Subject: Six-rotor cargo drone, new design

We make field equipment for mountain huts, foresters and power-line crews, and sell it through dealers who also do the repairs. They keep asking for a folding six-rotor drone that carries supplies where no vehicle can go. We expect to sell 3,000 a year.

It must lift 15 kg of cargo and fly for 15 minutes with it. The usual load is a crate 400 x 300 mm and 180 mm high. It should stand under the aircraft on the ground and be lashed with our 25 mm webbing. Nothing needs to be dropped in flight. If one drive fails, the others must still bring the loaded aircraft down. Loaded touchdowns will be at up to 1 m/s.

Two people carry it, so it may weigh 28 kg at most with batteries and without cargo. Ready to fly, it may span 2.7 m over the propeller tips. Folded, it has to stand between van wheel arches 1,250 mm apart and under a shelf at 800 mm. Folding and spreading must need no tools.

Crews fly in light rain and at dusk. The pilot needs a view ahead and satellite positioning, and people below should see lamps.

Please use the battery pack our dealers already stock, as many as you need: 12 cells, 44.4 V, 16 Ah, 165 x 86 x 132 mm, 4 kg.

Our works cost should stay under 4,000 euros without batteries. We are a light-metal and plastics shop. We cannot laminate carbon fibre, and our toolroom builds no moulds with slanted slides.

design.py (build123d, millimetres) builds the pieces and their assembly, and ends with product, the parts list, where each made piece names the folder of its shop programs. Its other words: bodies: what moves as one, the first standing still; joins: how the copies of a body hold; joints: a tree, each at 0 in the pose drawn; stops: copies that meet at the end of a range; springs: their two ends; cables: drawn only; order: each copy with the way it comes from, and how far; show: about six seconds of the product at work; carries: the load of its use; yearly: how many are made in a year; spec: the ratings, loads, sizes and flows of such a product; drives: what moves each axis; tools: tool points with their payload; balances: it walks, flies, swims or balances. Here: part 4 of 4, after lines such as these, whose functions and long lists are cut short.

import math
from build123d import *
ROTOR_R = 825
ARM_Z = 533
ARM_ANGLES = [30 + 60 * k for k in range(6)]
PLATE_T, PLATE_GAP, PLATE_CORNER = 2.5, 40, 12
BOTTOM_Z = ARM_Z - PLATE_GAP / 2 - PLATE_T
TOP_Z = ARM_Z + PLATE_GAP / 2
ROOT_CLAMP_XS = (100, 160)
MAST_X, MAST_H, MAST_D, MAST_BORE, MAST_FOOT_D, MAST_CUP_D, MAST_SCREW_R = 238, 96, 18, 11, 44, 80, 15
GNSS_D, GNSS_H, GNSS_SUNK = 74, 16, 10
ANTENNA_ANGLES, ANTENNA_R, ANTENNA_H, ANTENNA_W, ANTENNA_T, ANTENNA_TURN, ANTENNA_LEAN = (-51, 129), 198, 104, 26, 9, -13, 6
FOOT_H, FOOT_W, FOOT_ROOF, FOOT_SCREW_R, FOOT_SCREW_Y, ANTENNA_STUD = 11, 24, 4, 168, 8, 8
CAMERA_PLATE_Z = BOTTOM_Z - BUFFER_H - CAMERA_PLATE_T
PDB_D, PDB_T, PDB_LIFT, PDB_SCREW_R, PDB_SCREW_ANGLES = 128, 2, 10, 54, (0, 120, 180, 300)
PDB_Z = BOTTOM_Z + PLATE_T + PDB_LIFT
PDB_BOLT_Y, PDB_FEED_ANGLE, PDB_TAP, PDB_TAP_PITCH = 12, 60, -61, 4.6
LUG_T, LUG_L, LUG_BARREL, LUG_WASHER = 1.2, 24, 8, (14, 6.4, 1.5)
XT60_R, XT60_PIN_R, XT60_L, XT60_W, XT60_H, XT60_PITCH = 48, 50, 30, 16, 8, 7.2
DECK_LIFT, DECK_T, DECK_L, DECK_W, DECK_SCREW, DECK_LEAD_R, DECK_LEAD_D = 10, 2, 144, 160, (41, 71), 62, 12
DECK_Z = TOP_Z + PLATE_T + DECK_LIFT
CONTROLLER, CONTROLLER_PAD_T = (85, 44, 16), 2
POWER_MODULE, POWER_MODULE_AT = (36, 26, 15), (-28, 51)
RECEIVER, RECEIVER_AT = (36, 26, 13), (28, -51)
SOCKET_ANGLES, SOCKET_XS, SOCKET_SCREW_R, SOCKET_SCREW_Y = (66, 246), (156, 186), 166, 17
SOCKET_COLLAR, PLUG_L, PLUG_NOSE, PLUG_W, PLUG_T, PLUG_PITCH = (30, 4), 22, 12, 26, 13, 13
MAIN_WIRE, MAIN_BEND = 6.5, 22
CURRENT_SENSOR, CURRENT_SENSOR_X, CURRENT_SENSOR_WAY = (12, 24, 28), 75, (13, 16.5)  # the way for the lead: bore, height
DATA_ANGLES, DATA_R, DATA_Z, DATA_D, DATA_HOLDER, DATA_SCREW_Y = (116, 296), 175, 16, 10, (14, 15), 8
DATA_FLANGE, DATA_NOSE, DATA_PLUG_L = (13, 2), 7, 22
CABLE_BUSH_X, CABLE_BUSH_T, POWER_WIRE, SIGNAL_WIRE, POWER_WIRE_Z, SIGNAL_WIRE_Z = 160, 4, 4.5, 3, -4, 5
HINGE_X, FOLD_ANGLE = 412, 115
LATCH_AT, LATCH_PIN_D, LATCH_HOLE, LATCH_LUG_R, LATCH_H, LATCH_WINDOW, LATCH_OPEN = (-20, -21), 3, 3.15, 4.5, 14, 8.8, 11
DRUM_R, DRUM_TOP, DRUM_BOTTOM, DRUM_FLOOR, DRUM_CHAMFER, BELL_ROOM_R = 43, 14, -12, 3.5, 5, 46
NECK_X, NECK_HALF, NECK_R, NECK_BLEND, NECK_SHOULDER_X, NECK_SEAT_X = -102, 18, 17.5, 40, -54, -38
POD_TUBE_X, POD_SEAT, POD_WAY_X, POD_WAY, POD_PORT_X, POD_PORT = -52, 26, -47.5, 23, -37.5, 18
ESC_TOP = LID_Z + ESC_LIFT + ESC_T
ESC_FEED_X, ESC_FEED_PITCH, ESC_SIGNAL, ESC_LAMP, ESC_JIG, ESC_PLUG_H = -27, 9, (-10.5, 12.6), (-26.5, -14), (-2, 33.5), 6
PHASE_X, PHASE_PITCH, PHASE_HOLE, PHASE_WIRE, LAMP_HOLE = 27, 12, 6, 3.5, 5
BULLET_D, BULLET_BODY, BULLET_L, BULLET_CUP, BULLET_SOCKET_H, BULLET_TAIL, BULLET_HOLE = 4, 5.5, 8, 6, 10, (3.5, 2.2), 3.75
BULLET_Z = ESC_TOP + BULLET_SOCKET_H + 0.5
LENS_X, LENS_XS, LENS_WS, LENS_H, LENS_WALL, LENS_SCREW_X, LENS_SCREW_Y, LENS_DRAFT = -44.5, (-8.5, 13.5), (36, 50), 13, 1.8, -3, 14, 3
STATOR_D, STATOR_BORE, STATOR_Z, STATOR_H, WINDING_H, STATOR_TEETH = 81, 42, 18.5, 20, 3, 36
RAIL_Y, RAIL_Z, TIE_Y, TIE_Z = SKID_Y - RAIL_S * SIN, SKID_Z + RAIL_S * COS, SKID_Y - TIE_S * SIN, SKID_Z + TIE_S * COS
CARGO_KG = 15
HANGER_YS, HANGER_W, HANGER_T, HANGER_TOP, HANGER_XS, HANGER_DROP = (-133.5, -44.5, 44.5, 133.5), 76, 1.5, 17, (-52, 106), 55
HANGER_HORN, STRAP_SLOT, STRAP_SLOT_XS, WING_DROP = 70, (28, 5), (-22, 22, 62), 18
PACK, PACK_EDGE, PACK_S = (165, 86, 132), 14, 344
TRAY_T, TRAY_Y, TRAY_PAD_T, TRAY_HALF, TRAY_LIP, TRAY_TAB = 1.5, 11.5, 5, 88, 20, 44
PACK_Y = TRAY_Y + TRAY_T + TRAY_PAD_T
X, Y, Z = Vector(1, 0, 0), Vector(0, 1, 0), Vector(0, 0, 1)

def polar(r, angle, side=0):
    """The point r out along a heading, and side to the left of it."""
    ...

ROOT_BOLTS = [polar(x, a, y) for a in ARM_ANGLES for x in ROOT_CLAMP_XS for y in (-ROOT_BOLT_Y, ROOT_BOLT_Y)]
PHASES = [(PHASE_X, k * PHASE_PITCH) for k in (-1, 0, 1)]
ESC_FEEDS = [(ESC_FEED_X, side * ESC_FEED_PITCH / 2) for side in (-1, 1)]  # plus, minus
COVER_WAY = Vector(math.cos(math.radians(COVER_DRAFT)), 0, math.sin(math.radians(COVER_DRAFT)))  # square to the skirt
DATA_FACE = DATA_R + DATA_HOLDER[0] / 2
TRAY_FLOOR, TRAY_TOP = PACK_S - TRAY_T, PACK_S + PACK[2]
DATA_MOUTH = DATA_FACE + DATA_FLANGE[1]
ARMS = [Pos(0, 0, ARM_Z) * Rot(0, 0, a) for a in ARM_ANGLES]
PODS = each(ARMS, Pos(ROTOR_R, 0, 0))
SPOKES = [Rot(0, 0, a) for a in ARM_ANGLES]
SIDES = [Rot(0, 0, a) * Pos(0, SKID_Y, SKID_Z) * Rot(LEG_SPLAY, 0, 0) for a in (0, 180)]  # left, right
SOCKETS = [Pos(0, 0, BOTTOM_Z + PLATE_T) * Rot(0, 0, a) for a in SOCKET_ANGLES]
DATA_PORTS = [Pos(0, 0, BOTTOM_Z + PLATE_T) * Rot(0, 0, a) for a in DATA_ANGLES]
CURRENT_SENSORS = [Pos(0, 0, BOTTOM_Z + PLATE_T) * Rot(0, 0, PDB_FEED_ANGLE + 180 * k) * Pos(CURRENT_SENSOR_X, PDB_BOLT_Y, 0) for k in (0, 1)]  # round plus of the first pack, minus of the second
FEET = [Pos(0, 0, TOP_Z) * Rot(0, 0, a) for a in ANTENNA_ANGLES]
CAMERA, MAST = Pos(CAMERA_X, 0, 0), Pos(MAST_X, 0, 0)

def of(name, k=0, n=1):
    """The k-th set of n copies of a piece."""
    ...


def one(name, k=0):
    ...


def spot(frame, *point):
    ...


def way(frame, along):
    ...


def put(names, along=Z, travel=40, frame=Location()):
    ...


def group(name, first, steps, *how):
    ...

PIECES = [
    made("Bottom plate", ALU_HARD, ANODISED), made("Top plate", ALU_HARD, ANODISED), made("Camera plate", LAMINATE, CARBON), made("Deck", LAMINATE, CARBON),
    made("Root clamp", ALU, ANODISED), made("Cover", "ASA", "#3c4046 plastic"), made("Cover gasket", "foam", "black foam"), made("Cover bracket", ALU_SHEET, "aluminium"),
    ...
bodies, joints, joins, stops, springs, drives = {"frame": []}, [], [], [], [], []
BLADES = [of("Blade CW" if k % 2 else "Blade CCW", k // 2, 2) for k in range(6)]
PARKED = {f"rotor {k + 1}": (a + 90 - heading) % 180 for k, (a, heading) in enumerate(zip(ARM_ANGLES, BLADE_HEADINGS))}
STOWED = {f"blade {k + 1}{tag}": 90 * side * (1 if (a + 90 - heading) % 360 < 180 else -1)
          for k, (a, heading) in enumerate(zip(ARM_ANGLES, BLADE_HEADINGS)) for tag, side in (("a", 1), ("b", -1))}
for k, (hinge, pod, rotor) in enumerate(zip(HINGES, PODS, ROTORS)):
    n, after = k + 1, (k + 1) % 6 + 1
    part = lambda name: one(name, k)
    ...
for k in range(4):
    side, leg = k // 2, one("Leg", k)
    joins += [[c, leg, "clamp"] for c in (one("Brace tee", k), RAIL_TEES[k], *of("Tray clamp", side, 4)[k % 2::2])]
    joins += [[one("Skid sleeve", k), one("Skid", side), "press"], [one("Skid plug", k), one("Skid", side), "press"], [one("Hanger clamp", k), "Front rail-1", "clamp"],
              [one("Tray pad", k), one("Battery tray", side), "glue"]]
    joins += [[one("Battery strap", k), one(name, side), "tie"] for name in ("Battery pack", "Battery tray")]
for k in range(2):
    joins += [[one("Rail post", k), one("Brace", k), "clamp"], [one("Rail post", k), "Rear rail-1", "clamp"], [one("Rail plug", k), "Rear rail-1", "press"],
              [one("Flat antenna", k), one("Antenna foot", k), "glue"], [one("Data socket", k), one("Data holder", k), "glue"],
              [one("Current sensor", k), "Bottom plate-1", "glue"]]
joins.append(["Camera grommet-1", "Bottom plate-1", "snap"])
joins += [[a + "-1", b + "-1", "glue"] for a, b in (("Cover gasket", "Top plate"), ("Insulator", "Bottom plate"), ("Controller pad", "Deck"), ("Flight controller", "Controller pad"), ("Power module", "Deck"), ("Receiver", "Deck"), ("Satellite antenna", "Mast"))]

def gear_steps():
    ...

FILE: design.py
def lower_hub_steps():
    board = group("distribution", "Distribution board-1", [put(of("Arm connector", 0, 6)), put(of("Terminal bolt", 0, 2), -Z), put(of("Ring lug", 0, 2)), put(of("Ring lug", 1, 2)),
                                                           put(of("Terminal washer", 0, 2)), put(of("Terminal nut", 0, 2)), put("Terminal cover-1")])
    camera = group("camera", "Camera plate-1", [put("Camera-1", -Z), put(of("Camera screw", 0, 4)), put(of("Camera buffer", 0, 6)), put(of("Buffer screw", 0, 6), -Z)], -Z)
    sockets = [put(one("Data socket", k), X, 30, port) for k, port in enumerate(DATA_PORTS)]
    return group("lower hub", "Bottom plate-1", [
        put("Insulator-1"), put(of("Current sensor", 0, 2)), put("Camera grommet-1"), put([c for k in range(6) for c in of("Root clamp", 2 * k, 2)]), put(of("Clamp screw", 0, 6), -Z), put(of("Rim spacer", 0, 12)), put(of("Rim screw", 0, 12), -Z),
        put(of("Board spacer", 0, 4)), put(of("Board screw", 0, 4), -Z), *board, put(of("Shield standoff", 0, 4)), put(of("Battery socket", 0, 2)), put(of("Socket holder", 0, 2)), put(of("Socket screw", 0, 4), -Z),
        put(of("Data holder", 0, 2)), put(of("Data holder screw", 0, 4), -Z), *sockets, *camera, put(of("Buffer screw", 1, 6))], Z, 120) + [put(of("Leg socket washer", 0, 8)), put(of("Leg socket screw", 0, 8))]


def upper_hub_steps():
    """The top plate comes with its clamp halves screwed on. Each root bolt gets its nut at once, left slack until its arm is in."""
    brackets = [step for k, spoke in enumerate(SPOKES) for step in group(f"bracket {k + 1}", one("Cover bracket", k), [put(one("Cover nut", k), -COVER_WAY, 10, spoke)])]
    steps = group("upper hub", "Top plate-1", [
        put([c for k in range(6) for c in of("Root clamp", 2 * k + 1, 2)], -Z), put(of("Clamp screw", 1, 6)), *brackets, put(of("Bracket screw", 0, 6)),
        put(of("Deck spacer", 0, 4)), put(of("Deck spacer screw", 0, 4), -Z), put("Mast-1"), put(of("Mast screw", 0, 3), -Z), put("Satellite antenna-1"),
        put(of("Antenna foot", 0, 2), -Z), put(of("Foot screw", 0, 4)), put(of("Flat antenna", 0, 2))], Z, 60)
    steps += [put(of("Rim screw", 1, 12)), put(of("Root washer", 2, 12))]
    for k in range(len(ROOT_BOLTS)):
        steps += [put(one("Root washer", k), -Z, 10), put(one("Root bolt", k), -Z, 60), put(one("Root nut", k), Z, 15)]
    return steps


def arm_steps(k):
    """The arm is wired before the pod's lid goes on; then it slides into its two closed clamps, and is plugged in through the hatch."""
    arm, n = ARMS[k], k + 1
    part = lambda name: one(name, k)
    washers, rings = of("Friction washer", k, 2), list(zip(of("Bearing outer ring", k, 2), of("Bearing inner ring", k, 2)))
    stator = group(f"stator {n}", part("Carrier"), [put(list(rings[0]), -Z), put(list(rings[1])), put(part("Stator"))])
    bell = group(f"bell {n}", part("Bell"), [put(part("Magnet ring"), -Z), put(part("Shaft"), Z, 50), put(part("Wave washer"), -Z), put(part("Shim"), -Z)], Z, 50)
    controller = group(f"controller {n}", part("Speed controller"), [put(of("Bullet socket", k, 5))])
    lid = group(f"lid {n}", part("Pod lid"), [put(part("Lid gasket")), put(part("Heat pad")), *controller, put(of("Controller screw", k, 2))], -Z)
    pod = group(f"pod {n}", part("Pod base"), [put(part("Pod grommet"), -X, 60, arm), put(part("Pin carrier"), -Z), put(part("Motor seal")), *stator, put(of("Motor screw", k, 4), -Z), *bell, put(part("Circlip"), -Z),
                                               put(part("Lamp board"), -Z)], X, 60, arm)
    knuckle = group(f"knuckle {n}", part("Outer hinge"), [put(part("Pivot bush")), put(washers[0]), put(washers[1], -Z)], X, 30, arm)
    return group(f"whole arm {n}", part("Inner hinge"), [
        *knuckle, put(part("Pivot bolt"), -Z, 50), put(part("Pivot washer")), put(part("Pivot spring washer")), put(part("Pivot nut")),
        put(part("Latch spring"), -Y, 20, arm), put(part("Latch"), -Y, 25, arm), put(part("Latch pin")),
        put(part("Inner tube"), -X, 55, arm), put(part("Hinge pin screw"), -Y, 15, arm), put(of("Hinge pinch screw", k, 2), -Z), put(part("Outer tube"), X, 55, arm), put(of("Sleeve screw", k, 2), -Y, 15, arm),
        put(part("Cable bush"), -X, 80, arm), *pod, put(part("Pod pin screw"), -Y, 15, arm), put(part("Pod cap"), -Z), put(of("Cap screw", k, 4), -Z), put(of("Bullet pin", k, 5), -Z),
        *lid, put(of("Lid screw", k, 2), -Z), put(part("Lens"), -Z), put(of("Lens screw", k, 2), -Z),
        put(part("Guard"), -Z, 80), put(of("Guard screw", k, 2), -Z)], X, 120, arm) + [{"put": [part("Root pin screw")], "path": [way(arm, -Z * 25), way(arm, X * 350)]}]


def cover_steps():
    deck = group("deck", "Deck-1", [put(["Controller pad-1", "Power module-1", "Receiver-1"]), put("Flight controller-1")])
    return [put("Shield-1"), put(of("Shield screw", 0, 4)), *deck, put(of("Deck screw", 0, 4)), put("Cover gasket-1", Z, 110), put("Cover-1", Z, 110),
            *[put(one(name, k), COVER_WAY, 15, spoke) for k, spoke in enumerate(SPOKES) for name in ("Cover washer", "Cover screw")]]


def battery_steps(k):
    side = SIDES[k]
    return [put(one("Battery tray", k), Y, 40, side), put(of("Tray bolt", k, 4), Y, 30, side), put(of("Tray nut", k, 4), -Y, 10, side), put(of("Tray pad", k, 2), Y, 20, side),
            {"put": [one("Battery pack", k)], "path": [way(side, Z * TRAY_LIP), way(side, X * 200)]}, {"put": of("Battery strap", k, 2), "in_place": "tied"},
            put(one("Battery plug", k), X, 20, SOCKETS[k]), put(one("Data plug", k), X, 20, DATA_PORTS[k])]


def propeller_steps(k):
    blades = [step for blade, bush in zip(BLADES[k], of("Blade bush", k, 2)) for step in group(blade.lower(), bush, [put(blade)])]
    return group(f"propeller {k + 1}", one("Propeller hub", k), [
        put(of("Blade washer", 2 * k, 2)), *blades, put(of("Blade washer", 2 * k + 1, 2)), put(one("Propeller plate", k)),
        put(of("Blade bolt washer", k, 2), -Z), put(of("Blade bolt", k, 2), -Z), put(of("Blade spring washer", k, 2)), put(of("Blade nut", k, 2))]) + [put(of("Propeller screw", k, 4))]


def lead(d, colour, *points):
    """points: (body, frame, place, heading)"""
    return {"d": d, "finish": colour + " rubber", "through": [[body, spot(frame, *at), way(frame, Vector(along).normalized())] for body, frame, at, along in points]}


def slack(arm, y, z, turns=3):
    """A lead between the bush and the hinge: loosely coiled, it gives the 45 mm that folding takes."""
    start, end, r, heading = CABLE_BUSH_X + CABLE_BUSH_T, HINGE_X - 10, 8.5, math.degrees(math.atan2(z, y))
    pitch = (end - start) / (turns + 0.5)
    coil = [("frame", arm, (start + pitch * (i + 1) / 4, *polar(r, heading + 90 * i)), (pitch / math.tau, *polar(0, heading + 90 * i, r))) for i in range(4 * turns + 1)]
    return [("frame", arm, (start, y, z), X), *coil, ("frame", arm, (end, y, z), X)]


def twist(outer, arm, pod, y, z):
    """A lead in the outer tube, where the three make half a turn, so that the battery leads reach the pod above the signal lead."""
    start, end = HINGE_X + 30, ROTOR_R + POD_TUBE_X - 20
    return [(outer, arm, (start, y, z), X), (outer, arm, ((start + end) / 2, -z, y), X), (outer, arm, (end, -y, -z), X), (outer, pod, (POD_TUBE_X + CABLE_BUSH_T, -y, -z), X)]


def arm_leads(k):
    arm, pod, outer = ARMS[k], PODS[k], f"arm {k + 1}"
    low, high, plug = POWER_WIRE_Z, SIGNAL_WIRE_Z, ESC_TOP + ESC_PLUG_H
    leads = []
    for colour, y, (px, py) in zip(("red", "black"), (XT60_PITCH / 2, -XT60_PITCH / 2), ESC_FEEDS):  # free and bowed between plug and bush, so that the plug can be drawn
        leads.append(lead(POWER_WIRE, colour, ("frame", arm, (XT60_R + XT60_L, y, low), X), ("frame", arm, ((XT60_R + XT60_L + CABLE_BUSH_X) / 2, 2.2 * y, -low), X), ("frame", arm, (CABLE_BUSH_X, y, low), X),
                          *slack(arm, y, low), *twist(outer, arm, pod, y, low), (outer, pod, (px - BULLET_BODY / 2, py, -low), X)))
    port = CONTROLLER[1] / 2 / abs(math.sin(math.radians(ARM_ANGLES[k])))  # where this arm's line meets the flight controller's side
    deck = DECK_Z + DECK_T + 10 - ARM_Z
    # The signal and lamp leads loop inside the pod to keyed plugs, which a finger reaches when the lid is 25 mm down.
    leads.append(lead(SIGNAL_WIRE, "white", ("frame", arm, (port, 0, deck), X), ("frame", arm, (DECK_LEAD_R, 0, deck - 13), -Z), ("frame", arm, (DECK_LEAD_R, 0, 18), -Z), ("frame", arm, (DECK_LEAD_R + 13, 0, high), X),
                      ("frame", arm, (CABLE_BUSH_X, 0, high), X), *slack(arm, 0, high), *twist(outer, arm, pod, 0, high), (outer, pod, (ESC_FEED_X, 0, -high + 2), X),
                      (outer, pod, (-4, -6, 2), X), (outer, pod, (12, 5, 2), Y), (outer, pod, (1, 15, 4), -X), (outer, pod, (*ESC_SIGNAL, plug), (-1, 0, -2))))
    leads += [lead(PHASE_WIRE, "black", (outer, pod, (x, y, BULLET_Z + BULLET_CUP), Z), (outer, pod, (x, y, STATOR_Z - WINDING_H), Z)) for x, y in PHASES]
    leads.append(lead(2, "white", (outer, pod, (LENS_X, 0, -NECK_HALF), Z), (outer, pod, (LENS_X, -1, -9), Z), (outer, pod, (LENS_X + 6, -4.5, -3), X), (outer, pod, (ESC_FEED_X, -10, 0), X),
                      (outer, pod, (-6, -12, 2), X), (outer, pod, (-6, -24, 2), -X), (outer, pod, (-18, -19, 4), (-1, 1, 0)), (outer, pod, (*ESC_LAMP, plug), -Z)))
    return leads


def battery_leads(k):
    """Plus lies on the key's side of both sockets. They face each other across the hub, so the second pair of leads crosses on its way to the terminals."""
    socket, side, gate, level = SOCKETS[k], SIDES[k], DATA_PORTS[k], PDB_Z + PDB_T + k * LUG_T + LUG_BARREL / 2
    feed, leads = Rot(0, 0, PDB_FEED_ANGLE + 180 * k), []
    for colour, s in (("red", 1), ("black", -1)):
        y, bolt_y = s * PLUG_PITCH / 2, s * (-PDB_BOLT_Y if k else PDB_BOLT_Y)
        crossing = [("frame", feed, (118, 7, level + s * MAIN_WIRE / 2 - 3), (-2, -s, 0))] if k else []
        tail, high, turn = SOCKET_XS[1] + PLUG_L, PLUG_T / 2, MAIN_BEND + PLUG_PITCH / 2 - y
        leads.append(lead(MAIN_WIRE, colour, ("frame", socket, (tail, y, high), X), ("frame", socket, (tail + 30, y, high + 3), X), ("frame", socket, (tail + 30 + turn, y + turn, high + 4), Y),
                          ("frame", side, (18 + y, PACK_Y + PACK[1] - PACK_EDGE - 10 - y, TRAY_TOP), -Z)))
        leads.append(lead(MAIN_WIRE, colour, ("frame", socket, (SOCKET_XS[0], y, high), -X),
                          *crossing, ("frame", feed, (ROOT_CLAMP_XS[0] - 15, bolt_y, level), -X), ("frame", feed, (LUG_L, bolt_y, level), -X)))
    # The pack's data lead arches up beside the arm to its plug at the rim; from the socket a second lead runs in between two root clamps.
    plug, port = DATA_MOUTH + DATA_PLUG_L, Rot(0, 0, 180 * k + 90)
    leads.append(lead(4, "black", ("frame", side, (-26, PACK_Y + PACK[1] - PACK_EDGE - 4, TRAY_TOP), Z), ("frame", gate, (220, -32, 72), Y), ("frame", gate, (plug + 15, 0, DATA_Z + 16), -Z), ("frame", gate, (plug, 0, DATA_Z), -X)))
    leads.append(lead(4, "black", ("frame", gate, (DATA_FACE - DATA_HOLDER[0], 0, DATA_Z), -X), ("frame", gate, (ROOT_CLAMP_XS[0] - 10, 0, PLATE_GAP / 2 + 6), -X), ("frame", port, (DECK_LEAD_R, 3.7, DECK_Z - 8), Z),
                      ("frame", port, (DECK_LEAD_R, 3.7, DECK_Z + DECK_T), Z), ("frame", port, (DECK_LEAD_R - 14, 4, DECK_Z + DECK_T + 14), -X), ("frame", port, (CONTROLLER[1] / 2, 4, DECK_Z + DECK_T + 12), -X)))
    # The current sensor's lead rises through the same hole of the deck, on the other side of the arm's signal lead.
    leads.append(lead(2, "white", ("frame", CURRENT_SENSORS[k], (-CURRENT_SENSOR[0] / 2, 6, 24), -X), ("frame", port, (DECK_LEAD_R, -3.8, DECK_Z - 8), Z), ("frame", port, (DECK_LEAD_R, -3.8, DECK_Z + DECK_T), Z),
                      ("frame", port, (DECK_LEAD_R - 14, -5, DECK_Z + DECK_T + 14), -X), ("frame", port, (CONTROLLER[1] / 2, -5, DECK_Z + DECK_T + 12), -X)))
    return leads


def hub_leads():
    here, deck, gap = Location(), DECK_Z + DECK_T + 8, TOP_Z - 8
    nose = CONTROLLER[0] / 2
    rise = lambda y: [("frame", here, (DECK_LEAD_R + 14, y, gap - 3), -X), ("frame", here, (DECK_LEAD_R + 2, y, TOP_Z + 2), Z), ("frame", here, (DECK_LEAD_R + 2, y, DECK_Z), Z)]
    px, py = POWER_MODULE_AT
    rx, ry = RECEIVER_AT
    leads = [lead(3, "black", ("frame", MAST, (0, 0, TOP_Z + PLATE_T + MAST_H - GNSS_SUNK), -Z), ("frame", MAST, (0, 0, TOP_Z), -Z), ("frame", MAST, (-12, 0, gap - 4), -X), *rise(2), ("frame", here, (nose, 2, deck + 3), -X)),
             lead(3, "black", ("frame", CAMERA, (0, 0, CAMERA_PLATE_Z), Z), ("frame", CAMERA, (0, 0, BOTTOM_Z + 6), Z), ("frame", CAMERA, (-14, 0, BOTTOM_Z + 20), -X), *rise(-2),
                  ("frame", here, (DECK_LEAD_R + 2, -16, deck + 12), -Y), ("frame", here, (DECK_LEAD_R + 2, ry + 6, deck + 6), -Y), ("frame", here, (rx + RECEIVER[0] / 2, ry - 7, deck), -X))]
    for colour, s in (("red", 1.3), ("black", -1.3)):
        x = s - DECK_LEAD_R - 1
        leads += [lead(2, colour, ("frame", here, (PDB_TAP, math.copysign(PDB_TAP_PITCH / 2, s), PDB_Z + PDB_T), Z), ("frame", here, (x, 1, TOP_Z), Z), ("frame", here, (x, 1, deck - 6), Z),
                       ("frame", here, (x, 14, deck + 8), Y), ("frame", here, (x, py - 16, deck + 6), Y), ("frame", here, (px - POWER_MODULE[0] / 2, py - s, deck), X)),
                  lead(2, colour, ("frame", here, (px + POWER_MODULE[0] / 2, py + s, deck), X), ("frame", here, (s, 38, deck + 8), -Y), ("frame", here, (s, CONTROLLER[1] / 2, deck + 14), -Y),
                       ("frame", here, (s, -CONTROLLER[1] / 2, deck + 14), -Y), ("frame", here, (s, -34, deck + 8), -Y), ("frame", here, (rx - RECEIVER[0] / 2, ry + 10.5 + s, deck - 3), X))]
    leads += [lead(2, colour, ("frame", here, (px + s, py - POWER_MODULE[1] / 2, deck), -Y), ("frame", here, (px + s, CONTROLLER[1] / 2, deck), -Y)) for colour, s in (("red", 2.5), ("black", 0), ("white", -2.5))]
    leads.append(lead(3, "white", ("frame", here, (rx, ry + RECEIVER[1] / 2, deck), Y), ("frame", here, (rx, -CONTROLLER[1] / 2, deck), Y)))
    for foot, end in zip(FEET, ([("frame", here, (rx + RECEIVER[0] / 2 + 8, ry + 12, deck), -Y), ("frame", here, (rx + RECEIVER[0] / 2, ry, deck), -X)],
                                [("frame", here, (-DECK_LEAD_R, -12, deck), -Y), ("frame", here, (-40, ry + 2, deck + 3), X), ("frame", here, (0, ry + 2, deck + 3), X), ("frame", here, (rx - RECEIVER[0] / 2, ry + 2, deck), X)])):
        hole = Vector(*polar(DECK_LEAD_R + 3, -30)) if foot is FEET[0] else Vector(-DECK_LEAD_R + 1, -3.5)
        way_in = [] if foot is FEET[0] else [("frame", here, (-66, 10, gap), -Y)]
        leads.append(lead(2, "black", ("frame", foot, (ANTENNA_R, 0, -5), -Z), ("frame", foot, (ANTENNA_R - 8, 0, -12), -X), ("frame", foot, (FOOT_SCREW_R - 10, 0, -10), -X), ("frame", foot, (80, 0, -8), -X),
                          *way_in, ("frame", here, (hole.X, hole.Y, DECK_Z - 6), Z), ("frame", here, (hole.X, hole.Y, DECK_Z + DECK_T), Z), *end))
    return leads


def all_six(name, value):
    return {f"{name} {k + 1}": value for k in range(6)}

def spun(turns):
    return {name: parked + 360 * turns * (-1 if k % 2 else 1) for k, (name, parked) in enumerate(PARKED.items())}


product = {
    "name": "Folding cargo hexacopter", "yearly": 3000, "balances": True,
    "pieces": {name: entry for some in PIECES for name, entry in some.items()},
    "bodies": bodies, "joins": joins, "joints": joints, "stops": stops, "springs": springs, "drives": drives,
    "tools": [{"on": "Cargo hanger-2", "at": [STRAP_SLOT_XS[1], HANGER_YS[1], RAIL_Z - HANGER_DROP], "payload_kg": CARGO_KG}],
    "carries": [{"on": of("Cargo hanger", 0, 4), "newtons": 10 * CARGO_KG}],
    # Main rail: two 12S packs in parallel, 44.4 V (50.4 full), 107 A in hover with full cargo, 350 A for seconds; each pack, fused inside, by 10 mm2 leads and an anti-spark plug to the M6 bolts of the distribution board,
    # and by a data lead with a plug at the rim to the flight controller.
    # Each arm: a 70 A fuse, an XT60 and 4 mm2 silicone wires (18 A in hover, 59 A at full thrust) to two pins of its speed controller, three phase wires from its other pins to the stator,
    # a signal lead from the flight controller, a 12 V lamp lead. The controller holds the phase current to 63 A (6 N m), cuts each pulse at 74 A, and derates from 100 C.
    # A Hall sensor round one lead of each pack reports to the flight controller, which after a time holds each plug to its continuous 110 A, but never cuts below hover thrust.
    # The power module hangs on a 5 A fused tap of the distribution board. 5 V, 0.7 A: with the voltage sense wire to the flight controller, and on to the mast's satellite receiver and compass.
    # 12 V, 0.75 A: by a pair of its own to the receiver, and on through the camera's lead, which brings the video back.
    # The rotors have no brake or encoder. There is no stop button: the controllers stop without a signal, and the two battery plugs isolate the aircraft.
    "cables": [*[c for k in range(6) for c in arm_leads(k)], *battery_leads(0), *battery_leads(1), *hub_leads()],
    "order": [*gear_steps(), *lower_hub_steps(), *upper_hub_steps(), *[s for k in range(6) for s in arm_steps(k)], *cover_steps(),
              *battery_steps(0), *battery_steps(1), *[s for k in range(6) for s in propeller_steps(k)]],
    "show": [{"move": spun(4), "seconds": 3, "steady": True}, {"move": STOWED, "seconds": 1}, {"move": all_six("latch", LATCH_OPEN), "seconds": 0.4},
             {"move": all_six("fold", FOLD_ANGLE), "seconds": 2}],
    "spec": {"grams": 23000, "volts": 44.4, "watts": 4750, "run_hours": 0.25,
             "loads": [{"on": "Pod base-1", "newtons": 147, "way": [0, 0, 1], "at": spot(PODS[0], 0, 0, DRUM_TOP)}]},  # full thrust of one rotor
}
